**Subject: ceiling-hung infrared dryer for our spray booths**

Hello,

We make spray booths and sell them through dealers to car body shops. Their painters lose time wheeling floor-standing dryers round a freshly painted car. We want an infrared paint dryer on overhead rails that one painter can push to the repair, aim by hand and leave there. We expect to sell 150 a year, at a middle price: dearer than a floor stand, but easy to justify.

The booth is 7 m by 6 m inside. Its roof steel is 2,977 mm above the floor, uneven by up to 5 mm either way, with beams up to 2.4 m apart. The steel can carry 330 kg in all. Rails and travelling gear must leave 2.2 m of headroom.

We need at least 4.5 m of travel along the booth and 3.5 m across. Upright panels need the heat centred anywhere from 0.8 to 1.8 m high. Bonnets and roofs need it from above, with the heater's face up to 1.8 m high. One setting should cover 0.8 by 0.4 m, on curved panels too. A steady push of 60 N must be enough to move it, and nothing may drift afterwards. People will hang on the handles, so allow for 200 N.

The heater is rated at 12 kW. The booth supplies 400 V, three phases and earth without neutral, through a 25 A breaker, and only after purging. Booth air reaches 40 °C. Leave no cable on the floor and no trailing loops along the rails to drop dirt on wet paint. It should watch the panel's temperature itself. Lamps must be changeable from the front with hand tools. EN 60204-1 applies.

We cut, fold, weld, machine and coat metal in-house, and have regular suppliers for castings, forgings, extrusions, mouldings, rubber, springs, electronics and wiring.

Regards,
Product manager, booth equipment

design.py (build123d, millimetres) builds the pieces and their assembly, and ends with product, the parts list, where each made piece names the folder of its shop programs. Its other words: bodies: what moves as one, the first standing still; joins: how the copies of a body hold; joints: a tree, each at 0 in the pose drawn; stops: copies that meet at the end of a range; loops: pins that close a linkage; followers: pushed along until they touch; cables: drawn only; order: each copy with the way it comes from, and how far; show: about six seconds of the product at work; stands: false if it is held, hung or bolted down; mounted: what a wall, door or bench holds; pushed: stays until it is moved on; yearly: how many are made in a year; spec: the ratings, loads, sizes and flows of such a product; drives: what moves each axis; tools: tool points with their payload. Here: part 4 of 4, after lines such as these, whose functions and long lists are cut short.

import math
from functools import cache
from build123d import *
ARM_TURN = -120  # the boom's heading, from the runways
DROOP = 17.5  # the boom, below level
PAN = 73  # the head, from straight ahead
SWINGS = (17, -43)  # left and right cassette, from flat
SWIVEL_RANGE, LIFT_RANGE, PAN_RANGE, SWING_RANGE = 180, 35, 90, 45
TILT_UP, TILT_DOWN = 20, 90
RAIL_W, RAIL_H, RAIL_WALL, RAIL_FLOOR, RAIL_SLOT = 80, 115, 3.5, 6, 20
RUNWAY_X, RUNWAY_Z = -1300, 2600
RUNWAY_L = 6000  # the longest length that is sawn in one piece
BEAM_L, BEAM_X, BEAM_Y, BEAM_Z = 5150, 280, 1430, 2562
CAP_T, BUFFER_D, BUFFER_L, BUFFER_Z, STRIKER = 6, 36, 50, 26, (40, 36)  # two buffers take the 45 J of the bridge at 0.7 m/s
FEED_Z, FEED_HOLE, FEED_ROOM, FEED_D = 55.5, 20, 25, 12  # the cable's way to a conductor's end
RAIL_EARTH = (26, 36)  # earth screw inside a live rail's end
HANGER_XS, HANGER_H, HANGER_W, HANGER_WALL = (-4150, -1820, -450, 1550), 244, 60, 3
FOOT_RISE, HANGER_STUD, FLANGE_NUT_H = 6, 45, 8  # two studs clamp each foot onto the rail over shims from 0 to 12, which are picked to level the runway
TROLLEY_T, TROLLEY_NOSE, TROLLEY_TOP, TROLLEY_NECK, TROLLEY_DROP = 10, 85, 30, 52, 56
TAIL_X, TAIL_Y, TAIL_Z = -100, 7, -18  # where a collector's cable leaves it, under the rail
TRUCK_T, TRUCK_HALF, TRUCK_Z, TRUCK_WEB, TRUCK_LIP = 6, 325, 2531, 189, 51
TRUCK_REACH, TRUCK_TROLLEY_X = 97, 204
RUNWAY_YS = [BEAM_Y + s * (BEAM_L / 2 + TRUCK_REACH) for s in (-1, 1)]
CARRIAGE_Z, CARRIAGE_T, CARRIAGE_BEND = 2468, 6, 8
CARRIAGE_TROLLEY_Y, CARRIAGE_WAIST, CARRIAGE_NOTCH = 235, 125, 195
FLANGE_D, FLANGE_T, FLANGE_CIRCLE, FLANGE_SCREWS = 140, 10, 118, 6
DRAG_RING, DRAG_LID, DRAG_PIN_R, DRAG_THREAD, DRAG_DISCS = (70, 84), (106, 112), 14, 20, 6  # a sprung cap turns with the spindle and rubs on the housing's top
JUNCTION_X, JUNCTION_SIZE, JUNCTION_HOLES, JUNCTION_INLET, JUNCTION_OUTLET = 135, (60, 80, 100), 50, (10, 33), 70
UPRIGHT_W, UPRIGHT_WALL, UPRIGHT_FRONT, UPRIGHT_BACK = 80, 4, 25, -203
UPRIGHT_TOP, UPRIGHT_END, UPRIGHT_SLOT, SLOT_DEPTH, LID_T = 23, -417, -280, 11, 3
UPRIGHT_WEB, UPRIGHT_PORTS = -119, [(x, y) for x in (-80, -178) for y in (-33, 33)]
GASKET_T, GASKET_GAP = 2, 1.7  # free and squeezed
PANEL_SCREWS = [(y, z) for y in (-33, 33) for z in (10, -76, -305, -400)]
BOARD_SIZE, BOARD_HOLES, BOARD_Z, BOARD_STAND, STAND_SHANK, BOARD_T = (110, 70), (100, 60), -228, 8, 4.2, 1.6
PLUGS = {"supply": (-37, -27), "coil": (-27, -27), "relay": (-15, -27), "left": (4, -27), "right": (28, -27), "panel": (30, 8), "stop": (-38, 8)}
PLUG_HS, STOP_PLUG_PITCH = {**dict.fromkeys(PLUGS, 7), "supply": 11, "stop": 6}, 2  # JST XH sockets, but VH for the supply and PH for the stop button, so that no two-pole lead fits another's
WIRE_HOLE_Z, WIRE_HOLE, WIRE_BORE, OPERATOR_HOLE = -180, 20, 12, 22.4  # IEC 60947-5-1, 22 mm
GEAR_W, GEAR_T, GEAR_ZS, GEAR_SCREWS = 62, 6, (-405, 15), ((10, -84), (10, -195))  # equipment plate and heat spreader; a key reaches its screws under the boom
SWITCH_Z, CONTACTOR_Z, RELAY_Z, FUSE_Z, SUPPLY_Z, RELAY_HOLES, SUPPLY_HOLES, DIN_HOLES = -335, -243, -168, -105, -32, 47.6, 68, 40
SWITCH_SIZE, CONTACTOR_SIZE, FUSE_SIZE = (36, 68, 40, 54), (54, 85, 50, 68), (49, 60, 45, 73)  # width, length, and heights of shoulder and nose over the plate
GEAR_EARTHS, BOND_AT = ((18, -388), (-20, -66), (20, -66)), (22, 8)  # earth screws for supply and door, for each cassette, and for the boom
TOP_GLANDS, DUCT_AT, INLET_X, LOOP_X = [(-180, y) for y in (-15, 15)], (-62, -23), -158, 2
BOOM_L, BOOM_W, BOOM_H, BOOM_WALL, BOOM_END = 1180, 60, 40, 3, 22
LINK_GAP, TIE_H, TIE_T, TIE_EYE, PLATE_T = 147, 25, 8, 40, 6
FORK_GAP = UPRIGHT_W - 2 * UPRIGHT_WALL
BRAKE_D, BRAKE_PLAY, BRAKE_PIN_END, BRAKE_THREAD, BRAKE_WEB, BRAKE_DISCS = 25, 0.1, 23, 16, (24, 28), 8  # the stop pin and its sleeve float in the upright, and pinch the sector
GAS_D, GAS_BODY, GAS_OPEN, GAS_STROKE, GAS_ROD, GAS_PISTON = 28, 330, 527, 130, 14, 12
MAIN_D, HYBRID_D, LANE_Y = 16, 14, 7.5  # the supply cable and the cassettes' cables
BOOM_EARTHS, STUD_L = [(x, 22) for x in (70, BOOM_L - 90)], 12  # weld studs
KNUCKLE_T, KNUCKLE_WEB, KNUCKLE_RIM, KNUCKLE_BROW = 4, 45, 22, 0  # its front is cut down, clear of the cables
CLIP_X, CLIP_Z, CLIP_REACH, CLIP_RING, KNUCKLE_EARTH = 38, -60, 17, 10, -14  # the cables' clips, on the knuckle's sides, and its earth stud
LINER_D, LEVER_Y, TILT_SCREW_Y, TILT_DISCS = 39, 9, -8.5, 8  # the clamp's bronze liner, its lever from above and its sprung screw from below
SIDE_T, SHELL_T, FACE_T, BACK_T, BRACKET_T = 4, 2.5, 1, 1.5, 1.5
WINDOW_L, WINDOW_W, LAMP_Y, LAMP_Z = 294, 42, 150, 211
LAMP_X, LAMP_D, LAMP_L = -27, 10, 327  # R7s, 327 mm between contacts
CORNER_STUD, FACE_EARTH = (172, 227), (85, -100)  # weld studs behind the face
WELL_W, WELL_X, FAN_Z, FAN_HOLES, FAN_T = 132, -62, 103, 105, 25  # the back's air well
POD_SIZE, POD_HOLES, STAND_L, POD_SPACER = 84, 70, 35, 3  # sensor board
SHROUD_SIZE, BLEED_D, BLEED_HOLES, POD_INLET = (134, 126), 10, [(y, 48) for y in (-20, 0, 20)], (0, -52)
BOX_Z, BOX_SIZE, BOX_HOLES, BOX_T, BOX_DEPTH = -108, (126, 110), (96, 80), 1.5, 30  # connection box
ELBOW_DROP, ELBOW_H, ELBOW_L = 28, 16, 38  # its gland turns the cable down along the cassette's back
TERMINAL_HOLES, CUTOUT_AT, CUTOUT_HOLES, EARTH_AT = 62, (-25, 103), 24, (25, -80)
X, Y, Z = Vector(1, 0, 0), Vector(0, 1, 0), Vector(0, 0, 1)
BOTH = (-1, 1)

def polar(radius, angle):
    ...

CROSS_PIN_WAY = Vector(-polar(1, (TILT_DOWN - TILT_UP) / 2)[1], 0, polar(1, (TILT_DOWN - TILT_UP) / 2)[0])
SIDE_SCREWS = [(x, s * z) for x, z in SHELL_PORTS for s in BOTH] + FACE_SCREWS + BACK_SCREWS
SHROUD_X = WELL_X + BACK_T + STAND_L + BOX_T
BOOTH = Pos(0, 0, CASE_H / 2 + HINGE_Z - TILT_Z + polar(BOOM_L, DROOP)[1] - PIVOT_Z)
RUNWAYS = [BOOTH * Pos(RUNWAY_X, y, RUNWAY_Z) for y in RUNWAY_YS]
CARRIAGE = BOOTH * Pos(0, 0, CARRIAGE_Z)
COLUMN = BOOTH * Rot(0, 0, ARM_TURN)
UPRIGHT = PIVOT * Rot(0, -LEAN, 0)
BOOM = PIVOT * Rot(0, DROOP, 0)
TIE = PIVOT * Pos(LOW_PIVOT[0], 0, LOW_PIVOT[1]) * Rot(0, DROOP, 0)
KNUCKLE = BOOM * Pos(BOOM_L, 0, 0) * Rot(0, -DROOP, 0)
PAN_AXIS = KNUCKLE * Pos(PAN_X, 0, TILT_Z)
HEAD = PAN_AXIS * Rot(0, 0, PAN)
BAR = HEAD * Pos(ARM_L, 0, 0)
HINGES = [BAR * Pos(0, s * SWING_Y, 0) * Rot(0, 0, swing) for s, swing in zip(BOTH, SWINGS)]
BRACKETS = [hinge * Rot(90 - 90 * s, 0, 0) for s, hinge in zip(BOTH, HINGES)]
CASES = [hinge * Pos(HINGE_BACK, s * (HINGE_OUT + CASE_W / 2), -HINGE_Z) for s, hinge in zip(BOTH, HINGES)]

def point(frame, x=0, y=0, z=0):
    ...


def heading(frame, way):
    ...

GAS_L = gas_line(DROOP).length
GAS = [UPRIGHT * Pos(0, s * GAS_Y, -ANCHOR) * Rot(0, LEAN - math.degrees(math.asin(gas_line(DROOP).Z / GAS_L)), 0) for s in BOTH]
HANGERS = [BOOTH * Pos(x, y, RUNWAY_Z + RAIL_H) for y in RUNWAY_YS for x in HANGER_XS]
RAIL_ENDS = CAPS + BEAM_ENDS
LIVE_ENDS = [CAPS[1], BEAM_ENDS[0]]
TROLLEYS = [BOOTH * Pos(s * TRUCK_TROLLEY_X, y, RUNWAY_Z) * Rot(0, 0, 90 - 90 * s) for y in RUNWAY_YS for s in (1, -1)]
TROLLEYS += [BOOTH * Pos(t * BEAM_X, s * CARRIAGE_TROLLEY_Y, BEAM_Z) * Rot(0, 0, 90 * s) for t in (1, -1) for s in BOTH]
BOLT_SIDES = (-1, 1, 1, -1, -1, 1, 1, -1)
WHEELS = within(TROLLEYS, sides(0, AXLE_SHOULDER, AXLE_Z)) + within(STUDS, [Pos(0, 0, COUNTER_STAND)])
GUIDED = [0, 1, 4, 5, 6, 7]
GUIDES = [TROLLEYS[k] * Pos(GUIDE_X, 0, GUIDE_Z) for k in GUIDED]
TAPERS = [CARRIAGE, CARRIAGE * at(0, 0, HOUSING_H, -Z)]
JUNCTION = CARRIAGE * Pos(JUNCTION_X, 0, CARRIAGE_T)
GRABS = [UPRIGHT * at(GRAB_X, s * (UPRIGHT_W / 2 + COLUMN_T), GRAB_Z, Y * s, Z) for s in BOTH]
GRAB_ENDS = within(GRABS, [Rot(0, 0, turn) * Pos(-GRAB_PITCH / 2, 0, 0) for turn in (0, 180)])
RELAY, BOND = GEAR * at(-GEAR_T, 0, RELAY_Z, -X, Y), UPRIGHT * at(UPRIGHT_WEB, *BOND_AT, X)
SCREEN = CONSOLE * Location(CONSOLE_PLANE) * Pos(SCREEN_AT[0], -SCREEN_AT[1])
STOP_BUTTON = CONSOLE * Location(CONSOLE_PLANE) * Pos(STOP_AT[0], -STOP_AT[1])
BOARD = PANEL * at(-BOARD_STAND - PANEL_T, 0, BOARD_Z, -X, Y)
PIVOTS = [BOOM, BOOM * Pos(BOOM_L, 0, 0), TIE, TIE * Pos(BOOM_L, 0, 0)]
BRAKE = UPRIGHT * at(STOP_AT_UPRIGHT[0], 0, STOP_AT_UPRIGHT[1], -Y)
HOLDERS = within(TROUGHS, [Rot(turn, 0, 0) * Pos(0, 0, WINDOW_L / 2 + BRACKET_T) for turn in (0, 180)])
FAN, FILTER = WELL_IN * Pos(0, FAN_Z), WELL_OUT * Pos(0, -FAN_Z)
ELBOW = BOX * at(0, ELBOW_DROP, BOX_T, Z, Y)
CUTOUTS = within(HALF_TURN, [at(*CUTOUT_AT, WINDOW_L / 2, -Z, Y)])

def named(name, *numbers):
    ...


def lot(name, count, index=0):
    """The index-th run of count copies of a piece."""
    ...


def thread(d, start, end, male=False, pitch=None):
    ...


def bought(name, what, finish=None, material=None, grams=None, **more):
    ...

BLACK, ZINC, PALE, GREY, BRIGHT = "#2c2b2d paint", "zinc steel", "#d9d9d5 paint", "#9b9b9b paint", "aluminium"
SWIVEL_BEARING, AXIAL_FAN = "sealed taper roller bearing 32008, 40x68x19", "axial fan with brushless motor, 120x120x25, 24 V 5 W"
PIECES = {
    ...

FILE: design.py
    **bought("Lamp holder", "ceramic lamp holder R7s, open at the side, with a spring clip contact of 4 mm travel, 500 V 10 A", "white ceramic", "ceramic", 22),
    **bought("Fan frame", AXIAL_FAN, "black plastic", "PBT-GF30", 110), **bought("Fan rotor", AXIAL_FAN, "black plastic", "PBT-GF30", 60),
    **bought("Fan filter", "filter grille with mat, 120", "black plastic", "PA6-GF30", 50),
    **bought("Sensor spacer", "spacer sleeve 4.3x8x3", "white plastic", "PA6", 0.1), **bought("Tube plug", "ribbed plug for tube 60x40x3", "black plastic", "LDPE", 8),
    **bought("Standoff", "hexagon standoff M4x35, female", ZINC, "steel", 9, threads=[thread(4, (0, 0, 0), (0, 0, STAND_L))]),
    **bought("Box standoff", "hexagon standoff M4x30, female", ZINC, "steel", 8, threads=[thread(4, (0, 0, 0), (0, 0, BOX_DEPTH))]),
    **bought("Pyrometer", "infrared thermometer sensor MLX90614 with hood, 5 V", "black paint", "steel", 3), **bought("Ranger", "ultrasonic distance sensor 16 mm, 40 kHz", "#8a8f94 paint", "aluminium", 3),
    **bought("Aiming laser", "laser module 650 nm 1 mW, 5 V", "brass", "brass", 2), **bought("Signal lamp", "yellow LED 8 mm on a spacer", "#e8c020 plastic", "PC", 1),
    **bought("Terminal block", "ceramic feed-through terminal block, 3 poles 450 V 32 A and 7 signal poles", "white ceramic", "ceramic", 45),
    **bought("Thermal cut-out", "bimetal thermal cut-out 120 C, 24 V 2 A", "black plastic", "bakelite", 6, threads=[thread(3, (s * CUTOUT_HOLES / 2, 0, 0), (s * CUTOUT_HOLES / 2, 0, 3)) for s in BOTH]),
    **{name: {"bought": f"hardened dowel pin ISO 8734 {size}", "finish": "steel", "material": "hardened steel", "grams": grams} for name, size, grams in (
        ("Tilt stop pin", "6x50", 11), ("Cross pin", "6x60", 13), ("Swing pin", "10x50", 30), ("Drag pin", "6x20", 4), ("Ring stop pin", "12x20", 17), ("Ring drive pin", "12x30", 26))},
    **{name: {"bought": size, "finish": ZINC} for size, names in {
        "ISO4762 M5x16": ["Guide screw"], "ISO4762 M6x16": ["Housing screw"], "ISO4762 M6x20": ["Grab screw"], "ROD M8x45": ["Hanger stud"], "ISO4762 M8x25": ["Port screw"], "ISO4762 M10x30": ["Top screw", "Drag screw"], "ISO4762 M10x60": ["Tilt screw"],
        "ISO7380 M4x6": ["Rail screw", "Gear earth screw"], "ISO7380 M4x8": ["Corner screw"], "ISO7380 M4x12": ["Plate screw"], "ISO7380 M5x6": ["Rail earth screw", "Clip screw"], "ISO7380 M5x10": ["Gear screw", "Bond screw", "Cover screw"], "ISO7380 M5x12": ["Junction screw"],
        "ISO7380 M6x12": ["Handle screw", "Anchor screw", "Stay screw"], "ISO7380 M6x16": ["Hinge screw"], "ISO7380 M8x16": ["Trolley screw", "Pivot screw"], "ISO7380 M10x25": ["Brake screw"], "ISO7380 M10x30": ["Column screw", "Foot screw"],
        "ISO7045 M3x6": ["Board screw", "Cut-out screw"], "ISO7045 M4x8": ["Relay screw", "Supply screw", "Standoff screw"], "ISO7045 M4x10": ["Earth screw", "Door earth screw"], "ISO7045 M4x12": ["Sensor screw"], "ISO7045 M4x20": ["Collector screw"], "ISO7045 M4x40": ["Fan screw"],
        "TAPPING 2.9x9.5": ["Panel screw"], "TAPPING 2.9x16": ["Holder screw"], "TAPPING 3.5x9.5": ["Face screw", "Terminal screw"], "TAPPING 3.5x13": ["Side screw"],
        "TAPPING 4.2x13": ["Console screw"], "TAPPING 4.2x16": ["Lid screw"], "ISO10511 M4": ["Fan nut"], "CLINCH M4": ["Corner nut"], "CLINCH M6": ["Hinge nut", "Stay nut"],
        "ISO7089 M4": ["Gear earth washer"], "ISO7089 M5": ["Rail earth washer", "Bond washer"], "ISO7089 M10": ["Lever washer"]}.items() for name in names},
}

# ---- Bodies

IN_A_CASSETTE = {
    "Ear": 2, "Hinge plate": 1, "Stay pad": 1, "Stay screw": 1, "Stay nut": 1, "Hinge screw": 4, "Face plate": 1, "Top shell": 1, "Bottom shell": 1, "Back panel": 1, "Outer side": 1, "Inner side": 1,
    "Hinge nut": 4, "Side screw": 2 * len(SIDE_SCREWS), "Face screw": 6, "Bow handle": 2, "Handle screw": 4, "Reflector": 4, "Mesh guard": 4, "Right corner": 2, "Left corner": 2, "Lamp": 4, "Lamp holder": 8,
    "Holder screw": 16, "Fan frame": 1, "Fan filter": 1, "Fan screw": 4, "Fan nut": 4, "Standoff": 4, "Box standoff": 4, "Standoff screw": 12, "Sensor board": 1, "Pyrometer": 1, "Ranger": 1, "Aiming laser": 1, "Signal lamp": 1,
    "Face stud": 5, "Face nut": 5, "Corner cover": 4, "Corner screw": 4, "Corner nut": 4, "Sensor shroud": 1, "Sensor spacer": 4, "Sensor screw": 4, "Elbow gland": 1,
    "Terminal block": 1, "Terminal screw": 2, "Thermal cut-out": 2, "Cut-out screw": 4, "Earth screw": 1, "Earth nut": 1, "Connection box": 1}
HANDS = ("left", "right")


def lots(counts, index=0):
    return [copy for name, count in counts.items() for copy in lot(name, count, index)]


def singles(*names):
    return [f"{name}-1" for name in names]


def pivot_pins(k):
    return lots({"Pivot pin": 1, "Pivot shim": 2, "Pivot washer": 2, "Pivot screw": 2}, k)


def running_gear(k):
    guides = [n + 1 for n, trolley in enumerate(GUIDED) if trolley // 4 == k]
    return (lots({"Trolley": 4, "Striker": 4, "Trolley screw": 8, "Axle": 4, "Wheel inner ring": 8, "Circlip": 8, "Collector": 1, "Collector screw": 2}, k)
            + [copy for name in ("Guide inner ring", "Guide shim", "Guide screw") for copy in named(name, *guides)])


BODIES = {
    "runways": lot("Runway", 2),
    "bridge": lots({"Beam": 2, "Beam lip": 2, "Beam conductor": 1, "Truck": 2, "Feed grommet": 1}) + lots({"Port screw": 16, "Buffer": 4, "Rail earth washer": 1, "Rail earth screw": 1}, 1) + running_gear(0),
    "carriage": lots({"Carriage": 1, "Carriage rib": 2, "Swivel housing": 1, "Housing screw": FLANGE_SCREWS, "Swivel cup": 2, "Drag ring": 1, "Ring stop pin": 1, "Junction box": 1, "Junction screw": 2, "Supply gland": 1, "Counter stud": 2})
    + ["Feed gland-2"] + lots({"Wheel inner ring": 2, "Circlip": 2}, 8) + running_gear(1),
    "stop ring": ["Stop ring-1"],
    "column": singles("Spindle", "Drag cap", "Drag pin", "Drag screw", "Collar", "Ring drive pin", "Left column plate", "Right column plate", "Column top", "Upright", "Top lid", "Bottom lid", "Supply gland nut", "Gear plate",
                      "Main switch", "Contactor", "Fuse terminals", "Power supply", "Lamp relay", "Bond washer", "Bond screw", "Door gasket", "Door grommet", "Door earth screw", "Door earth nut", "Switch handle", "Switch handle nut",
                      "Console plate", "Console", "Touch panel", "Stop button", "Stop button nut", "Control board", "Lift stop pin", "Brake sleeve", "Brake screw", "Anchor pin", "Inner sleeve")
    + lots({"Swivel cone": 2, "Lock nut": 2, "Swivel disc spring": DRAG_DISCS, "Top screw": 4, "Column spacer": 3, "Column screw": 6, "Foot spacer": 3, "Foot screw": 6, "Grab end": 4, "Grab tube": 2, "Grab screw": 4, "Lid screw": 8, "Duct grommet": 2,
            "Cassette gland": 2, "Cassette gland nut": 2, "Gear screw": 2, "Top-hat rail": 3, "Rail screw": 6, "Relay screw": 2, "Supply screw": 2, "Gear earth washer": 3, "Gear earth screw": 3,
            "Plate screw": len(PANEL_SCREWS), "Console screw": 4, "Panel screw": 4, "Board standoff": 4, "Board screw": 4,
            "Outer sleeve": 2, "Lift friction washer": 2, "Lift disc spring": BRAKE_DISCS, "Anchor washer": 2, "Anchor screw": 2}) + ["Supply gland-2"] + pivot_pins(0) + pivot_pins(2),
    "boom": singles("Boom tube", "Stop sector", "Spring pin", "Left cover", "Right cover")
    + lots({"Arm earth stud": 2, "Arm earth nut": 2, "Tube plug": 2, "Cover bumper": 2, "Cable tie": 2, "Spring lug": 2, "Pivot boss": 2, "Pivot bush": 4, "Spring clip": 2, "Cover stud": 6, "Cover pad": 6, "Cover screw": 6}),
    "tie rod": ["Tie rod-1"] + lots({"Pivot boss": 2, "Pivot bush": 4}, 1),
    **{f"gas cylinder {k}": [f"Gas cylinder-{k}"] for k in (1, 2)},
    **{f"gas rod {k}": [f"Gas rod-{k}"] for k in (1, 2)},
    "knuckle": lots({"Knuckle": 1, "Pan block": 1, "Pan bush": 2, "Pan bumper": 2, "Cable clip": 2, "Clip screw": 2}) + ["Arm earth stud-3", "Arm earth nut-3"] + pivot_pins(1) + pivot_pins(3),
    "pan arm": singles("Pan arm", "Pan pin", "Pan washer", "Pan disc spring", "Pan nut", "Clamp lever", "Tilt liner", "Tilt screw") + lots({"Tilt disc spring": TILT_DISCS, "Pan friction washer": 2, "Tilt stop pin": 2}),
    "crossbar": lots({"Crossbar": 1, "Cross pin": 2, "Swing pin": 2, "Thrust washer": 2, "Swing friction washer": 8, "Nut plate": 2, "Lever washer": 2, "Swing lever": 2}),
    **{f"{hand} cassette": lots(IN_A_CASSETTE, k) + lot("Cassette gland nut", 1, 2 + k) for k, hand in enumerate(HANDS)},
    **{f"{hand} fan": lot("Fan rotor", 1, k) for k, hand in enumerate(HANDS)},
    **{f"wheel {k + 1}": lots({"Wheel": 1, "Wheel outer ring": 1, "Wheel clip": 1}, k) for k in range(len(WHEELS))},
    **{f"guide {k + 1}": lots({"Guide outer ring": 1, "Guide tyre": 1}, k) for k in range(len(GUIDES))},
}


def joined(how, pairs):
    return [[a, b, how] for a, b in pairs]


# Welds are MAG fillets (309L wire on the stop sector) and studs are gun-welded, all before the coat. The screws of trolleys, guides, pivots and anchor get medium threadlocker;
# those of the swivel's, lift's and tilt's springs have a nylon patch, so that they can be set again.
JOINS = [
    *joined("weld", [(f"Hanger plate-{k + 1}", f"Hanger post-{k // 2 + 1}") for k in range(2 * len(HANGERS))]),
    *joined("weld", [(rib, "Carriage-1") for rib in lot("Carriage rib", 2)] + [("Column top-1", plate) for plate in singles("Left column plate", "Right column plate")]),
    *joined("weld", [(part, "Boom tube-1") for part in lots({"Pivot boss": 2, "Stop sector": 1, "Spring lug": 2, "Cover stud": 6})] + [(boss, "Tie rod-1") for boss in lot("Pivot boss", 2, 1)] + [("Pan block-1", "Knuckle-1")]),
    *joined("weld", [*zip(lot("Striker", 8), lot("Trolley", 8)), *[(stud, "Boom tube-1") for stud in lot("Arm earth stud", 2)], ("Arm earth stud-3", "Knuckle-1")]),
    *joined("weld", [(stud, f"Face plate-{k + 1}") for k in (0, 1) for stud in lot("Face stud", 5, k)]),
    *joined("weld", [(f"Ear-{k + 1}", f"{plate}-{k // 2 + 1}") for plate in ("Hinge plate", "Stay pad") for k in range(4)]),
    *joined("press", [*zip(lot("Axle", 8), lot("Trolley", 8)), *[(stud, "Carriage-1") for stud in lot("Counter stud", 2)], *zip(lot("Wheel outer ring", 18), lot("Wheel", 18))]),
    *joined("press", [(f"Wheel inner ring-{k + 1}", f"Axle-{k // 2 + 1}") for k in range(16)] + list(zip(lot("Wheel inner ring", 2, 8), lot("Counter stud", 2)))),
    *joined("press", [(f"Swivel cup-{k}", "Swivel housing-1") for k in (1, 2)] + [("Swivel cone-1", "Spindle-1"), ("Drag pin-1", "Spindle-1")]),
    *joined("press", [("Spindle-1", "Collar-1"), ("Ring drive pin-1", "Collar-1"), ("Ring stop pin-1", "Carriage-1"), ("Ring stop pin-1", "Swivel housing-1"), ("Pan pin-1", "Pan arm-1")]),
    *joined("press", [(f"Pivot bush-{k + 1}", f"Pivot boss-{k // 2 + 1}") for k in range(8)] + [(bush, "Pan block-1") for bush in lot("Pan bush", 2)] + [("Spring pin-1", lug) for lug in lot("Spring lug", 2)]),
    *joined("press", [(pin, "Pan arm-1") for pin in lot("Tilt stop pin", 2)] + [(pin, "Crossbar-1") for pin in lots({"Cross pin": 2, "Swing pin": 2})]),
    *joined("press", [(stand, "Console plate-1") for stand in lot("Board standoff", 4)] + [(f"Hinge nut-{k + 1}", f"Inner side-{k // 4 + 1}") for k in range(8)]),
    *joined("press", zip(lot("Stay nut", 2), lot("Back panel", 2))),
    *joined("press", [(plug, "Boom tube-1") for plug in lot("Tube plug", 2)]),
    *joined("press", [(f"Corner nut-{4 * k + n}", f"{hand} corner-{2 * k + m}") for k in (0, 1) for n, (hand, m) in enumerate((("Right", 2), ("Left", 1), ("Left", 2), ("Right", 1)), 1)]),
    *joined("clamp", zip(singles("Main switch", "Contactor", "Fuse terminals"), lot("Top-hat rail", 3))),
    *joined("clamp", [(f"Lamp-{k // 2 + 1}", f"Lamp holder-{k + 1}") for k in range(16)]),
    *joined("glue", [(bumper, "Knuckle-1") for bumper in lot("Pan bumper", 2)] + [(pad, "Boom tube-1") for pad in lot("Cover pad", 6)]),
    *joined("glue", [("Drag ring-1", "Swivel housing-1"), ("Tilt liner-1", "Pan arm-1"), ("Cover bumper-1", "Right cover-1"), ("Cover bumper-2", "Left cover-1")]),
    *joined("glue", [(part, f"{rail}-1") for rail in ("Runway", "Beam") for part in lots({f"{rail} conductor": 1, f"{rail} lip": 2})]),
    *joined("tie", [(tie, "Boom tube-1") for tie in lot("Cable tie", 2)]),
    *joined("solder", [(f"{part}-{k}", f"Sensor board-{k}") for part in ("Pyrometer", "Ranger", "Aiming laser", "Signal lamp") for k in (1, 2)]),
]

# ---- Joints: all are moved by hand, and their stops bear 200 N on a cassette's outer handle.
# Lift: the gas springs balance the 321 N m of boom and head within 6 N m. The brake's discs are pressed 3.2 mm and put 750 N on the bare sector, for 35 N m; with seals and bushes the lift holds 50 N m.
# Tilt: the sprung screw keeps 3000 N on the split clamp, which so holds 40 N m with its lever open, against the head's 29 at worst; with the lever shut it holds over 110.
# Swing: 100 N on its lever pinches both ears and holds 90 N m, against the 20 of a cassette that faces down.
# Pan: the disc spring's 3400 N give 7 N m. Swivel: the drag cap's discs are pressed 2.4 mm, and their 750 N give 10 N m.
# Pan, tilt and swing limit one another, as the boom stands between the cassettes: "after" is where each has its whole range, and elsewhere a cassette meets a bumper on the cover.


def joint(name, kind, on, moves, frame, axis, **more):
    return {"name": name, "type": kind, "on": on, "moves": moves, "at": point(frame), "axis": heading(frame, axis), **more}


BRIDGE_RANGE = [RUNWAY_X + s * (RUNWAY_L / 2 - BUFFER_L - TRUCK_TROLLEY_X - TROLLEY_NOSE - PLATE_T) for s in BOTH]
CARRIAGE_RANGE = [BEAM_Y + s * (BEAM_L / 2 - BUFFER_L - CARRIAGE_TROLLEY_Y - TROLLEY_NOSE - PLATE_T) for s in BOTH]
SWIVEL_ENDS = [s * SWIVEL_RANGE - ARM_TURN - 90 for s in BOTH]
LIFT_ENDS = [s * LIFT_RANGE + DROOP for s in BOTH]
PAN_ENDS = [s * PAN_RANGE - PAN for s in BOTH]
SWING_ENDS = [[s * SWING_RANGE - swing for s in BOTH] for swing in SWINGS]
GAS_ENDS = [GAS_OPEN - GAS_STROKE - GAS_L, GAS_OPEN - GAS_L]
FLAT_HEAD = {"pan": -PAN, "left swing": -SWINGS[0], "right swing": -SWINGS[1]}

JOINTS = [
    joint("bridge", "slide", "runways", "bridge", TROLLEYS[0], X, range=BRIDGE_RANGE),
    joint("carriage", "slide", "bridge", "carriage", CARRIAGE, Y, range=CARRIAGE_RANGE),
    joint("swivel", "hinge", "carriage", "column", CARRIAGE, Z, range=SWIVEL_ENDS, holds_by=["Drag ring-1", "Drag cap-1"]),
    joint("stop ring", "hinge", "carriage", "stop ring", CARRIAGE, Z, range=[-SWIVEL_RANGE / 2, SWIVEL_RANGE / 2]),
    joint("lift", "hinge", "column", "boom", BOOM, -Y, range=LIFT_ENDS, holds_by=["Lift friction washer-1", "Stop sector-1"]),
    joint("tie rod", "hinge", "column", "tie rod", TIE, -Y),
    joint("level", "hinge", "boom", "knuckle", KNUCKLE, Y),
    *[joint(f"gas anchor {k}", "hinge", "column", f"gas cylinder {k}", gas, -Y) for k, gas in enumerate(GAS, 1)],
    *[joint(f"gas stroke {k}", "slide", f"gas cylinder {k}", f"gas rod {k}", gas, X, range=GAS_ENDS) for k, gas in enumerate(GAS, 1)],
    joint("pan", "hinge", "knuckle", "pan arm", PAN_AXIS, Z, range=PAN_ENDS, holds_by=["Pan friction washer-1", "Pan bush-1"]),
    joint("tilt", "hinge", "pan arm", "crossbar", BAR, Y, range=[-TILT_UP, TILT_DOWN], after=FLAT_HEAD, holds_by=["Tilt liner-1", "Crossbar-1"]),
    *[joint(f"{hand} swing", "hinge", "crossbar", f"{hand} cassette", HINGES[k], Z, range=SWING_ENDS[k], after={"pan": -PAN}, holds_by=[f"Swing friction washer-{4 * k + 1}", f"Ear-{2 * k + 1}"]) for k, hand in enumerate(HANDS)],
    *[joint(f"{hand} fan", "hinge", f"{hand} cassette", f"{hand} fan", case * FAN, Z) for hand, case in zip(HANDS, CASES)],
    *[joint(f"wheel {k}", "hinge", "bridge" if k <= 8 else "carriage", f"wheel {k}", place, Z) for k, place in enumerate(WHEELS, 1)],
    *[joint(f"guide {k}", "hinge", "bridge" if GUIDED[k - 1] < 4 else "carriage", f"guide {k}", place, Z) for k, place in enumerate(GUIDES, 1)],
]


def stops(name, ends, low, high=None):
    return [{"joint": name, "at": end, "between": list(pair)} for end, pair in zip(ends, (low, high or low))]


STOPS = [
    *stops("bridge", BRIDGE_RANGE, ("Striker-2", "Buffer-2"), ("Striker-1", "Buffer-1")),
    *stops("carriage", CARRIAGE_RANGE, ("Striker-5", "Buffer-5"), ("Striker-6", "Buffer-8")),
    *stops("swivel", SWIVEL_ENDS, ("Stop ring-1", "Ring stop pin-1")),
    *stops("lift", LIFT_ENDS, ("Stop sector-1", "Lift stop pin-1")),
    *stops("pan", PAN_ENDS, ("Pan arm-1", "Pan bumper-1"), ("Pan arm-1", "Pan bumper-2")),
    *stops("tilt", (-TILT_UP, TILT_DOWN), ("Cross pin-1", "Tilt stop pin-1"), ("Cross pin-1", "Tilt stop pin-2")),
    *[stop for k, hand in enumerate(HANDS) for stop in stops(f"{hand} swing", SWING_ENDS[k], (f"Ear-{2 * k + 1}", f"Swing lever-{k + 1}"))],
]

# ---- Cables


def laid(body, frame, radius, *corners):
    """Points of a cable that runs straight between its corners (x, y, z) and rounds each; a fourth number is that corner's own radius."""
    places = [Vector(point(frame, *corner[:3])) for corner in corners]
    ways = [(b - a).normalized() for a, b in zip(places, places[1:])]
    marks = [(places[0], ways[0])]
    for corner, place, before, after in zip(corners[1:], places[1:], ways, ways[1:]):
        reach = (*corner, radius)[3] * math.tan(math.radians(before.get_angle(after)) / 2)
        marks += [(place - before * reach, before), (place + after * reach, after)]
    marks.append((places[-1], ways[-1]))
    marks = [mark for k, mark in enumerate(marks) if k in (0, len(marks) - 1) or ((mark[0] - marks[k - 1][0]).length > 1 and (mark[0] - places[-1]).length > 1)]
    return [[body, [round(v, 2) for v in place], [round(v, 4) for v in way]] for place, way in marks]


def cable(d, *runs, finish="black rubber"):
    """It hangs free between one run and the next."""
    return {"d": d, "finish": finish, "through": [mark for run in runs for mark in run]}


def wire(d, body, frame, *corners, finish="black rubber"):
    return cable(d, laid(body, frame, 3.3 * d, *corners), finish=finish)


def local(frame, other, x=0, y=0, z=0):
    """A point of the other frame, as seen in frame."""
    return tuple((frame.inverse() * other * Pos(x, y, z)).position)


CORE_D, LEAD_D, THIN_D, BUS_D = 3.5, 2.5, 1.6, 4.3  # BUS_D: a sheathed cable of four cores, for 24 V, 0 V and RS-485
EARTH, GLASS_BRAID, SIGNAL, RED = "#8aa82a plastic", "#e6e0cf rubber", "#8d9094 plastic", "#c0281e plastic"
GEAR_X, LEAD_X = UPRIGHT_WEB - UPRIGHT_WALL - GEAR_T, -50  # the gear plate's face, and the leads' plane in a cassette
SWITCH_ZS, CONTACTOR_ZS, FUSE_ZS = ([z + s * size[1] / 2 for s in BOTH] for z, size in ((SWITCH_Z, SWITCH_SIZE), (CONTACTOR_Z, CONTACTOR_SIZE), (FUSE_Z, FUSE_SIZE)))
EARTH_POLE = (12, 62)  # its terminal, on a conductor's end
NUT_TOP = 5.4  # an earth stud's nut, over its face


def supply_cables():
    runway_end, beam_end, tray = -RUNWAY_L / 2, -BEAM_L / 2, TRUCK_Z + 14
    tail, approach = (TRUCK_TROLLEY_X + TAIL_X, RUNWAY_YS[0] + TAIL_Y), (BEAM_X, RUNWAY_YS[0] + 50)
    drop, (inlet_y, inlet_z) = (BEAM_X + TAIL_Y, -CARRIAGE_TROLLEY_Y - TAIL_X), (JUNCTION_INLET[0], CARRIAGE_T + JUNCTION_INLET[1])
    foot, loop = UPRIGHT_END - 115, (LOOP_X - INLET_X) / 2
    return [
        cable(FEED_D, laid("runways", RUNWAYS[0], 40, (runway_end - 75, 0, RAIL_H + FOOT_RISE + HANGER_H), (runway_end - 75, 0, FEED_Z), (runway_end + FEED_ROOM, 0, FEED_Z))),
        cable(FEED_D, laid("bridge", BOOTH, 36.2, (*tail, RUNWAY_Z + TAIL_Z), (*tail, tray), (*approach, tray), (*approach, BEAM_Z + FEED_Z), (BEAM_X, BEAM_Y + beam_end + FEED_ROOM, BEAM_Z + FEED_Z))),
        cable(FEED_D, laid("carriage", CARRIAGE, 36.2, (*drop, BEAM_Z - CARRIAGE_Z + TAIL_Z), (*drop, inlet_z), (drop[0], inlet_y, inlet_z), (JUNCTION_X + 15, inlet_y, inlet_z))),
        cable(MAIN_D,
              laid("carriage", JUNCTION, 70, (0, 2, JUNCTION_OUTLET), (0, -120, JUNCTION_OUTLET), (-40, -180, 45)),
              laid("column", COLUMN, 50, (200, 0, 2280), (192, 0, 2068, 85), (54, 0, 2068), (54, 0, 2290, 51), (-48, 0, 2290, 51), (-48, 0, 2115, 120), (-262, 0, 1825, 120), (-262, 0, 1700, 80),
                   local(COLUMN, UPRIGHT, *DUCT_AT, 130), local(COLUMN, UPRIGHT, *DUCT_AT, -250), local(COLUMN, UPRIGHT, LOOP_X, 0, -370),
                   (*local(COLUMN, UPRIGHT, LOOP_X, 0, foot), loop), (*local(COLUMN, UPRIGHT, INLET_X, 0, foot), loop), local(COLUMN, UPRIGHT, INLET_X, 0, SWITCH_ZS[0])))]


def hybrid_cable(k):
    """From the fuses along the boom, tied under its cover, in an arch to a clip on the knuckle, and in a hanging loop to a cassette."""
    side, lane, height, (x, y) = BOTH[k], BOTH[k] * LANE_Y, BOOM_H / 2 + HYBRID_D / 2 + 0.5, TOP_GLANDS[k]
    drop, (back, _, gland) = side * (UPRIGHT_W / 2 + CLIP_RING), local(Pos(), ELBOW, 0, 0, ELBOW_H)
    loop = [[(-95, 245, -225), (-145, 245, -320), (-150, 60, -290), (back, 0, -270)], [(-70, -225, -225), (-185, -165, -370), (-155, -60, -285), (back, 0, -245)]][k]
    return cable(HYBRID_D,
                 laid("column", UPRIGHT, 43, (x + 8, y, FUSE_ZS[1]), (x, y, -20), (x, y, 98), (x + 76, lane, 98)),
                 laid("boom", BOOM, 43, (10, lane, height), (BOOM_L - 75, lane, height)),
                 laid("knuckle", KNUCKLE, 43, (CLIP_X - 36, drop - side * 30, 38), (CLIP_X, drop, 42), (CLIP_X, drop, CLIP_Z - 14), (CLIP_X, drop + side * 8, CLIP_Z - 38)),
                 laid(f"{HANDS[k]} cassette", CASES[k], 60, *loop, (back, 0, gland - 1)))


def earth_leads():
    """Each live rail's end, the door, and jumpers over the lift's and the knuckle's bushes."""
    (near, y), (far, _), stud, (door_y, door_z) = *BOOM_EARTHS, BOOM_H / 2 + NUT_TOP, GEAR_EARTHS[0]
    over, nut = BOOM_H / 2 + HYBRID_D + 3, KNUCKLE_WEB - NUT_TOP - 1
    return [
        *[wire(LEAD_D, body, end, (-FEED_ROOM, *EARTH_POLE), (10 - FEED_ROOM, *EARTH_POLE), (10 - FEED_ROOM, EARTH_POLE[0], RAIL_EARTH[1] + 8), (10 - FEED_ROOM, *RAIL_EARTH), (-2, *RAIL_EARTH), finish=EARTH)
          for body, end in zip(("runways", "bridge"), LIVE_ENDS)],
        wire(CORE_D, "column", UPRIGHT, (INLET_X, 0, SWITCH_ZS[0] - CORE_D / 2), (GEAR_X - 18, door_y, door_z), (GEAR_X - 3, door_y, door_z), finish=EARTH),
        wire(LEAD_D, "column", UPRIGHT, (GEAR_X - 3, door_y + 2, door_z), (GEAR_X - 25, door_y + 6, door_z + 10), (GEAR_X - 45, door_y + 6, door_z - 8), (UPRIGHT_BACK - GASKET_GAP + 7, door_y, door_z), finish=EARTH),
        *[wire(LEAD_D, "column", UPRIGHT, (GEAR_X - 3, *place), (GEAR_X - 22, *place), (GEAR_X - 38, place[0], place[1] + 6), finish=EARTH) for place in GEAR_EARTHS[1:]],
        cable(LEAD_D, laid("column", UPRIGHT, 10, (UPRIGHT_WEB + 3.5, *BOND_AT), (-38, *BOND_AT), (-34, y, 32)), laid("boom", BOOM, 10, (15, y, stud + 4), (near - 25, y, stud + 1), (near - 2, y, stud + 1)), finish=EARTH),
        cable(LEAD_D, laid("boom", BOOM, 10, (far + 2, y, stud + 1), (far + 12, y, over), (far + 35, 0, over), (BOOM_L - 40, 0, over)),
              laid("knuckle", KNUCKLE, 10, (15, 0, over), (nut, 0, over), (nut, 0, KNUCKLE_EARTH + 2)), finish=EARTH)]


def control_cables():
    def inside(d, *corners, finish="black rubber"):
        return wire(d, "column", UPRIGHT, *corners, finish=finish)

    def plug(name, pin=0):
        return [local(UPRIGHT, BOARD, PLUGS[name][0] + pin, PLUGS[name][1], BOARD_T + PLUG_HS[name] + rise) for rise in (12, 0)]

    def to_board(name, angle, *corners):
        (over, end), (y, z) = plug(name), polar(WIRE_BORE / 2 - 2.5, angle)
        return inside(3, *corners, (GEAR_X - 55, y, WIRE_HOLE_Z + z), (over[0], y, WIRE_HOLE_Z + z), over, end, finish=SIGNAL)

    x, high, wall, below, above = GEAR_X - 29, GEAR_X - 37, FORK_GAP / 2 - 5, RELAY_Z - 14, RELAY_Z + 14
    (gland_x, gland_y), turn = TOP_GLANDS[1], FUSE_ZS[1] + 12

    def from_sheath(s):
        """A hybrid cable is stripped at the fuses, where its return core and its screened signal bundle turn off."""
        return [(gland_x + 8, s * gland_y, z) for z in (FUSE_ZS[1], turn)]

    return [
        *[inside(CORE_D, (x, y, SWITCH_ZS[1]), (x, y, CONTACTOR_ZS[0])) for y in (-12, 0, 12)],
        *[inside(CORE_D, (x - rise, y, CONTACTOR_ZS[1]), (x, s * 12, below)) for y, s, rise in ((-18, -1, 0), (18, 1, 0), (0, 1, 8))],
        *[inside(CORE_D, (x, s * 12, above), (x, s * y, FUSE_ZS[0])) for s in BOTH for y in (12, 20)],
        *[inside(CORE_D, (high, s * 22, CONTACTOR_ZS[1]), (high, s * 28, above), (high + 14, s * 28, FUSE_Z), (high + 14, s * 28, turn), *from_sheath(s)[::-1]) for s in BOTH],
        inside(4, (high, -SWITCH_SIZE[0] / 2, SWITCH_ZS[1] - 7), (high, -wall, SWITCH_ZS[1] - 7), (high, -wall, RELAY_Z), (high, 0, FUSE_ZS[0] - 16), (high, 0, FUSE_ZS[0])),
        inside(4, (x + 8, 0, FUSE_ZS[1]), (x + 8, 0, SUPPLY_Z - 29)),
        to_board("supply", 216, (x + 8, -25, SUPPLY_Z), (x + 8, -wall, SUPPLY_Z - 20), (x + 8, -wall, above), (high, -22, WIRE_HOLE_Z)),
        to_board("coil", 288, (high - 8, 6, CONTACTOR_ZS[1]), (high - 8, 6, WIRE_HOLE_Z - 6)),
        to_board("relay", 0, (GEAR_X - 24, 3.5, WIRE_HOLE_Z)),
        *[to_board(hand, angle, *from_sheath(s), (x - 2, s * wall, turn), (x, s * wall, above), (high, s * 20, WIRE_HOLE_Z + 6)) for s, hand, angle in zip(BOTH, HANDS, (144, 72))],
        inside(3, *plug("panel")[::-1], local(UPRIGHT, SCREEN, 25, 0, -10), finish=SIGNAL),
        *[inside(THIN_D, *plug("stop", s * STOP_PLUG_PITCH / 2)[::-1], local(UPRIGHT, STOP_BUTTON, 10.2, s * 2.5, -28), finish=RED) for s in BOTH]]


def cassette_wires(k):
    def within_case(d, *corners, finish=GLASS_BRAID):
        return wire(d, f"{HANDS[k]} cassette", CASES[k], *corners, finish=finish)

    def lead(d, y, *corners, finish=GLASS_BRAID):
        return within_case(d, (WELL_X, y, BOX_Z), (LEAD_X, y, BOX_Z), *corners, finish=finish)

    def to_cutout(s, pin):
        """Into a terminal of the upper (1) or lower cut-out."""
        return [(x, s * (CUTOUT_AT[1] + pin), s * z) for x, z in ((LEAD_X - 6, cutout - 20), (CUTOUT_AT[0], cutout - 20), (CUTOUT_AT[0], cutout))]

    def from_elbow(y, *corners, finish="black rubber"):
        return within_case(LEAD_D, (back, y, gland), (WELL_X - 19, y, gland), *corners, finish=finish)

    reach, rear, cutout, pod = WINDOW_L / 2 + 12, LAMP_X - 13, WINDOW_L / 2 - 12, SHROUD_X + POD_SPACER + BOARD_T + 3
    (back, _, gland), screw = local(Pos(), ELBOW, 0, 0, ELBOW_H), (WELL_X + BACK_T + 3, *EARTH_AT)
    ends = [(reach, LAMP_Z), (LAMP_Y, reach), (LAMP_Y, -reach), (reach, -LAMP_Z)]
    lamps = [lead(LEAD_D, s * (12 + 3 * n), (LEAD_X, s * (84 + 4 * n), math.copysign(50, z) + BOX_Z / 2 - 40 * (z < 0)), *[(LEAD_X, s * (84 + 4 * n), z - 40)] * (z > 0), (LEAD_X, s * y, z), (rear, s * y, z))
             for s in BOTH for n, (y, z) in enumerate(ends)]
    return [*lamps,
            *[from_elbow(y, (WELL_X - 17, 4 * y, BOX_Z - 5)) for y in (-5, -2, 2)],
            from_elbow(5, (WELL_X - 19, EARTH_AT[0], EARTH_AT[1] - 14), (WELL_X - 8, *EARTH_AT), finish=EARTH),
            within_case(LEAD_D, screw, (LEAD_X + 8, *EARTH_AT), (-30, *FACE_EARTH), (-FACE_T - STUD_L, *FACE_EARTH), finish=EARTH),
            *[lead(THIN_D, y, (LEAD_X, y, FAN_Z - 60), finish=finish) for y, finish in ((-3.2, RED), (-5, "black rubber"))],
            within_case(BUS_D, (WELL_X, 0, BOX_Z), (LEAD_X + 3, 0, BOX_Z), (LEAD_X + 3, *POD_INLET), (pod, *POD_INLET), (pod, 0, 4 - POD_SIZE / 2), finish=SIGNAL),
            *[lead(THIN_D, y, (LEAD_X - 6, y, z), (LEAD_X - 6, s * (CUTOUT_AT[1] - 4), z), *to_cutout(s, -4)) for s, y, z in ((1, 5, -52), (-1, 3.2, -64))],
            within_case(THIN_D, *to_cutout(1, 4)[::-1], *[(LEAD_X - 6, s * (CUTOUT_AT[1] + 4), -56) for s in (1, -1)], *to_cutout(-1, 4))]


# 400 V, 3 phases and earth, 20 A at most, on 4 mm2 rubber cores that bear 28 A enclosed at 50 C. The booth's panel gives it only after the purge, through a 25 A breaker of curve D and a 30 mA
#   residual-current device; it goes by the runway's and the beam's conductor rails and their double collectors to the junction box, and by the swivel loop to the main switch.
#   Behind the contactor, each of the relay's four channels gives 7.5 A through a time-lag 10 A fuse, which bears the cold start, to a pair of lamps: left L1-L2 and L3-L2, right L1-L3 and L2-L3.
# Earth: each live rail, the junction box, the gear plate, the door, the boom, the knuckle, and each cassette's back panel and face have a screw or stud and a lead. Serrated nuts bond
#   the bare corners to the face, and with them the reflectors; the guards lie on those, and the bare sides bond the shells by their screws.
# 24 V, 1.5 A: the power supply, behind the main switch and two 1 A fuses. The control board drives the contactor's coil (0.2 A), the relay's inputs in pairs and both fans (0.2 A each).
#   The stop button and the four thermal cut-outs lie in series with the coil; the fans run on.
# 5 V, 0.6 A: a converter on the control board feeds the touch panel; each sensor board makes its own from 24 V for pyrometer, ranger, laser and signal lamp.
# Air: each fan gives 0.022 m3/s. Nine tenths pass the reflectors' backs, their holes and the lamp holders and leave by the guards, 33 K warmer; the rest cools the sensors.
CABLES = [*supply_cables(), *[hybrid_cable(k) for k in (0, 1)], *earth_leads(), *control_cables(), *cassette_wires(0), *cassette_wires(1)]

# ---- Order of assembly

WORLD = Pos(0, 0, 0)


def put(copies, frame=None, way=Z, travel=40):
    """One step: the copies come from way, as seen in frame."""
    copies = [copies] if isinstance(copies, str) else list(copies)
    return {"put": copies, "from": heading(frame, way), "travel": travel} if frame else {"put": copies}


def each(copies, frames, way=Z, travel=40):
    return [put(copy, frame, way, travel) for copy, frame in zip(copies, frames)]


def group(name, *steps):
    return {"group": name, "steps": list(steps)}


def both_sides(copies, frame, travel=40):
    """Copies that come in turn from -y and from +y."""
    return [put(copies[k::2], frame, Y * s, travel) for k, s in enumerate(BOTH)]


def wheel_steps(k):
    place = WHEELS[k]
    return [group(f"wheel {k + 1}", put(lot("Wheel", 1, k)), put(lots({"Wheel inner ring": 1, "Wheel outer ring": 1}, k), place, -Z, 15), put(lot("Wheel clip", 1, k), place, -Z, 10)),
            put(f"@wheel {k + 1}", place, Z, 20), put(lot("Circlip", 1, k), place, Z, 10)]


def trolley_group(k):
    place, live, more = TROLLEYS[k], k // 4, []
    if k in GUIDED:
        n = GUIDED.index(k)
        more += [put(lot("Guide shim", 1, n), place, -Z, 20), put(lots({"Guide inner ring": 1, "Guide outer ring": 1, "Guide tyre": 1}, n), place, -Z, 20), put(lot("Guide screw", 1, n), place, -Z, 25)]
    if k % 4 == 0:
        more += [put(lot("Collector", 1, live), place, -X, 70), put(lot("Collector screw", 2, live), place)]
    return group(f"trolley {k + 1}", put(lot("Trolley", 1, k)), put(lot("Striker", 1, k), place, X), put(lot("Axle", 1, k), place, Y), *wheel_steps(2 * k), *wheel_steps(2 * k + 1), *more)


def trolley_steps(k):
    return [trolley_group(k), put(f"@trolley {k + 1}", TROLLEYS[k], Z, 80), put(lot("Trolley screw", 2, k), TROLLEYS[k], Y * BOLT_SIDES[k], 20)]


def rail_end_steps(name, piece, ends, live=None):
    """An end cap or a truck, with its buffers, onto the rails' ends; live is the index of the end that takes a feed, if any."""
    steps = [put(piece), *[put(lot("Buffer", 1, k), RAIL_ENDS[k], -X, 15) for k in ends]]
    if live is not None:
        steps += [put(("Feed gland-1", "Feed grommet-1")[live], LIVE_ENDS[live], X, 15), *[put(lot(name, 1, live), LIVE_ENDS[live], -X, 15) for name in ("Rail earth washer", "Rail earth screw")]]
    return [group(name, *steps), put(f"@{name}", RAIL_ENDS[ends[0]], X, 50), *[put(lot("Port screw", 4, k), RAIL_ENDS[k], X) for k in ends]]


def runway_group(k):
    live = [put("Runway conductor-1", WORLD, X, RUNWAY_L + 10), put(lot("Runway lip", 2), WORLD, X, RUNWAY_L + 10)] if k == 0 else []
    hangers = []
    for n in range(k * len(HANGER_XS), (k + 1) * len(HANGER_XS)):
        foot, head = lot("Hanger plate", 2, n)
        hangers += [put(lot("Hanger stud", 2, n), WORLD), put(lot("Hanger shim", 2, n), WORLD),
                    group(f"hanger {n + 1}", put(foot), put(lot("Hanger post", 1, n), WORLD), put(head, WORLD)), put(f"@hanger {n + 1}", WORLD), put(lot("Hanger nut", 2, n), WORLD)]
    return group(f"runway {k + 1}", put(lot("Runway", 1, k)), *live, put(lot("Slot nut", 2 * len(HANGER_XS), k), WORLD, X, RUNWAY_L), *hangers)

def cassette_group(k):
    case, side, hand = CASES[k], BOTH[k], HANDS[k]

    def own(name, *numbers):
        copies = lot(name, IN_A_CASSETTE[name], k)
        return [copies[n] for n in numbers] if numbers else copies

    def holder_steps(n):
        return [step for end in (2 * n, 2 * n + 1) for step in (put(own("Lamp holder", end), case, -X), put(own("Holder screw", 2 * end, 2 * end + 1), case * HOLDERS[end], Z, 18))]

    steps = [put(own("Face plate")), put(own("Face stud"), case, -X)]
    for n, (top, bottom) in enumerate(((own("Left corner", 0), own("Right corner", 1)), (own("Right corner", 0), own("Left corner", 1)))):
        cutout = case * CUTOUTS[1 - n]
        steps += [group(f"{hand} reflector {n + 1}", put(own("Reflector", n)), put(top, case, Z), put(bottom, case, -Z), put(own("Corner nut", 2 * n, 2 * n + 1), case, -X), *holder_steps(n),
                        put(own("Thermal cut-out", 1 - n), cutout), put(own("Cut-out screw", 2 - 2 * n, 3 - 2 * n), cutout, -Z)), put(f"@{hand} reflector {n + 1}", case, -X)]
    steps.append(put(own("Face nut"), case, -X))
    for n in (2, 3):
        steps += [put(own("Reflector", n), case, -X, 60), *holder_steps(n)]
    sensors = [copy for name in ("Pyrometer", "Ranger", "Aiming laser", "Signal lamp") for copy in own(name)]
    return group(
        f"{hand} cassette", *steps,
        group(f"{hand} top", put(own("Top shell")), put(own("Bow handle", 0), case), put(own("Handle screw", 0, 1), case, -Z, 15)),
        put(f"@{hand} top", case, Z, 110), put(own("Bottom shell"), case, -Z, 110), put(own("Face screw"), case, X, 15),
        group(f"{hand} back", put(own("Back panel")), put(own("Stay nut"), case, X), put(own("Fan frame") + lot("Fan rotor", 1, k), case, X), put(own("Fan filter"), case, -X), put(own("Fan screw"), case, -X, 50), put(own("Fan nut"), case, X),
              put(own("Terminal block"), case, -X), put(own("Terminal screw"), case, -X), put(own("Earth screw"), case, X), put(own("Earth nut"), case, -X),
              put(own("Standoff"), case, X), put(own("Standoff screw", 0, 1, 2, 3), case, -X), put(own("Box standoff"), case, -X), put(own("Standoff screw", 4, 5, 6, 7), case, X),
              put(own("Sensor shroud"), case, X), put(own("Sensor spacer"), case, X),
              group(f"{hand} pod", put(own("Sensor board")), put(sensors, case, X)), put(f"@{hand} pod", case, X), put(own("Sensor screw"), case, X),
              group(f"{hand} box", put(own("Connection box")), put(own("Elbow gland"), case, -X), put(lot("Cassette gland nut", 1, 2 + k), case, X, 50)),
              put(f"@{hand} box", case, -X, 60), put(own("Standoff screw", 8, 9, 10, 11), case, -X)),
        put(f"@{hand} back", case, -X, 110),
        group(f"{hand} outer side", put(own("Outer side")), put(own("Bow handle", 1), case, Y * side), put(own("Handle screw", 2, 3), case, Y * -side)), put(f"@{hand} outer side", case, Y * side),
        group(f"{hand} inner side", put(own("Inner side")), put(own("Hinge nut"), case, Y * side)), put(f"@{hand} inner side", case, Y * -side),
        *[put(own("Side screw", *range(n * len(SIDE_SCREWS), (n + 1) * len(SIDE_SCREWS))), case, Y * s, 20) for n, s in enumerate(BOTH)],
        *[put(own(name), case, X) for name in ("Lamp", "Mesh guard", "Corner cover", "Corner screw")],
        group(f"{hand} bracket", put(own("Hinge plate")), put(own("Ear"), case, Y * -side, 440), put(own("Stay pad"), case, -X)),
        {"put": [f"@{hand} bracket"], "path": [heading(case, Y * -4 * side), heading(case, X * -90)]}, put(own("Hinge screw"), case, Y * -side), put(own("Stay screw"), case, -X))


def pin_steps(k):
    return [put(lot("Pivot shim", 2, k), (UPRIGHT, KNUCKLE)[k % 2], (X, -X)[k % 2], 40), put(lot("Pivot pin", 1, k), COLUMN, Y, 90), *both_sides(lot("Pivot washer", 2, k), COLUMN), *both_sides(lot("Pivot screw", 2, k), COLUMN)]


CARRIAGE_GROUP = group(
    "carriage", put("Carriage-1"), put(lot("Carriage rib", 2), WORLD, Z, 100),
    group("housing", put("Swivel housing-1"), *each(lot("Swivel cup", 2), TAPERS, -Z), put("Drag ring-1", WORLD)), put("@housing", WORLD, Z, 100), put(lot("Housing screw", FLANGE_SCREWS), WORLD), put("Ring stop pin-1", WORLD, -Z),
    group("spindle", put("Collar-1"), put("Spindle-1", WORLD, -Z, 160), put("Ring drive pin-1", WORLD), put("Stop ring-1", WORLD, Z, 120), put("Swivel cone-1", WORLD, Z, 120), put("Drag pin-1", WORLD)),
    put("@spindle", WORLD, -Z, 130), put("Swivel cone-2", WORLD, Z, 60),
    put("Lock nut-1", WORLD), put("Lock nut-2", WORLD), *[put(copy, WORLD) for copy in ("Drag cap-1", *lot("Swivel disc spring", DRAG_DISCS), "Drag screw-1")],
    put("Junction box-1", WORLD, Z, 100), put(lot("Junction screw", 2), WORLD, -Z), put("Supply gland-1", WORLD, -Y, 20), put("Feed gland-2", WORLD, X, 20),
    put(lot("Counter stud", 2), WORLD, X), *wheel_steps(16), *wheel_steps(17), *[step for k in range(4, 8) for step in trolley_steps(k)])
BRIDGE_GROUP = group(
    "bridge", CARRIAGE_GROUP, put("@carriage"),
    group("live beam", put("Beam-1"), put("Beam conductor-1", WORLD, Y, BEAM_L + 10), put(lot("Beam lip", 2), WORLD, Y, BEAM_L + 10)), put("@live beam", WORLD, Y, 1600), put("Beam-2", WORLD, Y, 1600),
    *rail_end_steps("near truck", "Truck-1", (4, 5), 1), *rail_end_steps("far truck", "Truck-2", (6, 7)), *[step for k in range(4) for step in trolley_steps(k)])
UPRIGHT_GROUP = group(
    "upright", put("Upright-1"), put(lot("Foot spacer", 3), UPRIGHT, Z, 420),
    group("gear", put("Gear plate-1"), put(lots({"Top-hat rail": 3, "Lamp relay": 1}), UPRIGHT, -X), put(lots({"Rail screw": 6, "Relay screw": 2}), UPRIGHT, -X)),
    put("@gear", UPRIGHT, -Z, 450), put(lot("Gear screw", 2), UPRIGHT, X, 160), put("Bond washer-1", BOND), put("Bond screw-1", BOND),
    group("top lid", put("Top lid-1"), put(lots({"Cassette gland": 2, "Duct grommet": 1}), UPRIGHT), put(lot("Cassette gland nut", 2), UPRIGHT, -Z)), put("@top lid", UPRIGHT), put(lot("Lid screw", 4), UPRIGHT),
    group("bottom lid", put("Bottom lid-1"), put(["Supply gland-2", "Duct grommet-2"], UPRIGHT, -Z), put("Supply gland nut-1", UPRIGHT)), put("@bottom lid", UPRIGHT, -Z), put(lot("Lid screw", 4, 1), UPRIGHT, -Z),
    # The switchgear goes in through the open back, and is wired there with both lids and their glands in place.
    put(singles("Main switch", "Contactor", "Fuse terminals", "Power supply") + lot("Gear earth washer", 3), UPRIGHT, -X, 90), put(lots({"Supply screw": 2, "Gear earth screw": 3}), UPRIGHT, -X, 90),
    group("console", put("Console plate-1"), put(singles("Switch handle", "Door earth screw"), UPRIGHT, -X), put(singles("Switch handle nut", "Door earth nut", "Door grommet", "Door gasket"), UPRIGHT, X),
          put(lot("Board standoff", 4), UPRIGHT, X), put("Control board-1", UPRIGHT, -X), put(lot("Board screw", 4), UPRIGHT, -X),
          group("desk", put("Console-1"), put(singles("Touch panel", "Stop button"), SCREEN, Z, 50), put(lot("Panel screw", 4), SCREEN), {"put": ["Stop button nut-1"], "path": [heading(SCREEN, Z * -33), heading(SCREEN, Y * -15), heading(UPRIGHT, X * 50)]}),
          put("@desk", UPRIGHT, -X), put(lot("Console screw", 4), UPRIGHT, X)),
    put("@console", UPRIGHT, -X), put(lot("Plate screw", len(PANEL_SCREWS)), UPRIGHT, -X))
ARM_GROUP = group(
    "arm", put("Column top-1"), put("Left column plate-1", COLUMN, Y), put("Right column plate-1", COLUMN, -Y), put(lot("Column spacer", 3), COLUMN, X, 200), *both_sides(lot("Column screw", 6), COLUMN),
    UPRIGHT_GROUP, put("@upright", UPRIGHT, -Z, 520), *both_sides(lot("Foot screw", 6), COLUMN),
    *[step for k in (0, 1) for step in (group(f"grab {k + 1}", put(lot("Grab tube", 1, k)), *each(lot("Grab end", 2, k), GRAB_ENDS[2 * k:], -X)), put(f"@grab {k + 1}", GRABS[k]), put(lot("Grab screw", 2, k), GRABS[k], Z, 80))],
    group("boom", put("Boom tube-1"), put(lot("Pivot boss", 2), BOOM, Y, 80), put(lots({"Stop sector": 1, "Spring lug": 2}), BOOM, -Z), put(lots({"Cover stud": 6, "Arm earth stud": 2}), BOOM),
          *both_sides(lot("Pivot bush", 4), BOOM), put(lot("Arm earth nut", 2), BOOM),
          put("Tube plug-1", BOOM, -X), put("Tube plug-2", BOOM, X)),
    put("@boom", UPRIGHT, X, 120), *pin_steps(0),
    *[{"put": [f"Lift friction washer-{k}"], "path": [heading(BRAKE, Z * 12 * s), heading(BOOM, X * 80), heading(BRAKE, Z * 60 * s)]} for k, s in ((1, 1), (2, -1))],
    put("Lift stop pin-1", BRAKE, -Z, 70), *[put(copy, BRAKE) for copy in ("Brake sleeve-1", *lot("Lift disc spring", BRAKE_DISCS), "Brake screw-1")],
    # The gas springs go in and come out at their free length, with the boom at its upper stop and the brake screw turned down solid; the head is hung with the boom so locked.
    put(lots({"Inner sleeve": 1, "Outer sleeve": 2}), UPRIGHT, X, 60), *[{"put": lots({"Gas cylinder": 1, "Gas rod": 1}, k), "path": [heading(UPRIGHT, Z * -130), heading(BOOM, X * 120)]} for k in (0, 1)],
    put("Anchor pin-1", COLUMN, Y, 90), *both_sides(lot("Anchor washer", 2), COLUMN), *both_sides(lot("Anchor screw", 2), COLUMN), put("Spring pin-1", COLUMN, Y, 70), *both_sides(lot("Spring clip", 2), BOOM, 10),
    group("tie rod", put("Tie rod-1"), put(lot("Pivot boss", 2, 1), BOOM, Y, 80), *both_sides(lot("Pivot bush", 4, 1), BOOM)), put("@tie rod", BOOM, X, 70), *pin_steps(2),
    group("knuckle", put("Knuckle-1"), put("Pan block-1", KNUCKLE, X), put("Arm earth stud-3", KNUCKLE, -X), put("Arm earth nut-3", KNUCKLE, -X), put("Pan bush-1", KNUCKLE),
          put("Pan bush-2", KNUCKLE, -Z), put(lot("Pan bumper", 2), KNUCKLE, X), *both_sides(lot("Cable clip", 2), KNUCKLE), *both_sides(lot("Clip screw", 2), KNUCKLE)),
    put("@knuckle", KNUCKLE, X, 90), *pin_steps(1), *pin_steps(3),
    {"put": lot("Cable tie", 2), "in_place": "tied"}, *both_sides(lot("Cover pad", 6), BOOM),
    put("Left cover-1", BOOM, Y, 60), put("Right cover-1", BOOM, -Y, 60),
    put(lot("Cover screw", 6), BOOM), *both_sides(lot("Cover bumper", 2), BOOM))
HEAD_GROUP = group(
    "head", put("Pan arm-1"), put("Pan pin-1", HEAD, Z, 160), put("Tilt liner-1", HEAD, Y, 50), put("Crossbar-1", HEAD, Y, 120), put(lot("Tilt stop pin", 2), HEAD, Y, 60), put(lot("Cross pin", 2), BAR, CROSS_PIN_WAY, 80),
    *[put(copy, HEAD, -Z, 70) for copy in (*lot("Tilt disc spring", TILT_DISCS), "Tilt screw-1")], put("Clamp lever-1", HEAD, Z, 60))

ORDER = [
    runway_group(0), put("@runway 1"), runway_group(1), put("@runway 2", WORLD, -Z, 400),
    BRIDGE_GROUP, put("@bridge", WORLD, X, 2300),
    *[step for k in range(4) for step in rail_end_steps(f"end cap {k + 1}", f"End cap-{k + 1}", (k,), 0 if k == 1 else None)],
    ARM_GROUP, put("@arm", WORLD, -Z), put(lot("Top screw", 4), WORLD, -Z),
    put("Pan friction washer-1", HEAD), HEAD_GROUP, put("@head", HEAD, Z, 130),
    *[put(copy, HEAD, -Z, 50) for copy in ("Pan friction washer-2", "Pan washer-1", "Pan disc spring-1", "Pan nut-1")],
    *[step for k, hand in enumerate(HANDS) for step in (
        put([f"Thrust washer-{k + 1}", f"Swing friction washer-{4 * k + 1}"], HEAD, Z, 20), put(f"Swing friction washer-{4 * k + 3}", HEAD, -Z, 20),
        cassette_group(k), put(f"@{hand} cassette", BRACKETS[k], Y, 70), *[put(copy, HEAD, -Z, 55) for copy in (f"Swing pin-{k + 1}", f"Swing friction washer-{4 * k + 4}", f"Nut plate-{k + 1}")],
        *[put(copy, HEAD, Z, 60) for copy in (f"Swing friction washer-{4 * k + 2}", f"Lever washer-{k + 1}", f"Swing lever-{k + 1}")])],
]

product = {
    "name": "Overhead-rail infrared paint dryer with two cassettes",
    "yearly": 150,
    "pieces": PIECES,
    "bodies": BODIES,
    "joins": JOINS,
    "joints": JOINTS,
    "stops": STOPS,
    "loops": [{"between": ["tie rod", "knuckle"], "at": point(PIVOTS[3]), "axis": heading(BOOM, Y)},
              *[{"between": [f"gas rod {k}", "boom"], "at": point(gas, GAS_L), "axis": heading(BOOM, Y)} for k, gas in enumerate(GAS, 1)]],
    "followers": [{"joint": "stop ring", "between": ["Stop ring-1", "Ring drive pin-1"], "pushed": True}],
    "drives": [{"joint": f"{hand} fan", "by": [f"Fan frame-{k}", f"Fan rotor-{k}"], "rated": 0.008, "peak": 0.015, "speed": 16800} for k, hand in enumerate(HANDS, 1)],
    "tools": [{"on": f"Face plate-{k}", "at": point(case), "payload_kg": 0} for k, case in enumerate(CASES, 1)],
    "cables": CABLES,
    "order": ORDER,
    "show": [
        {"move": {"bridge": -1100, "carriage": 900, "swivel": -50, "lift": 20, **FLAT_HEAD}, "seconds": 1.6},
        {"move": {"lift": 50, "tilt": 85, "left swing": 15 - SWINGS[0], "right swing": -15 - SWINGS[1]}, "seconds": 1.3},
        {"light": True, "move": {"left fan": 1440, "right fan": 1440}, "seconds": 1.1},
        {"move": {"lift": 20, "tilt": 0}, "seconds": 0.9},
        {"move": {"bridge": 0, "carriage": 0, "swivel": 0, "lift": 0, "pan": 0, "left swing": 0, "right swing": 0}, "seconds": 1.5},
    ],
    "stands": False,
    "mounted": named("Hanger plate", *range(2, 2 * len(HANGERS) + 1, 2)),
    "spec": {"grams": 290000,
             "volts": 400, "watts": 12000, "loads": [{"on": "Bow handle-2", "newtons": 200, "way": [0, 0, -1]}]},
}
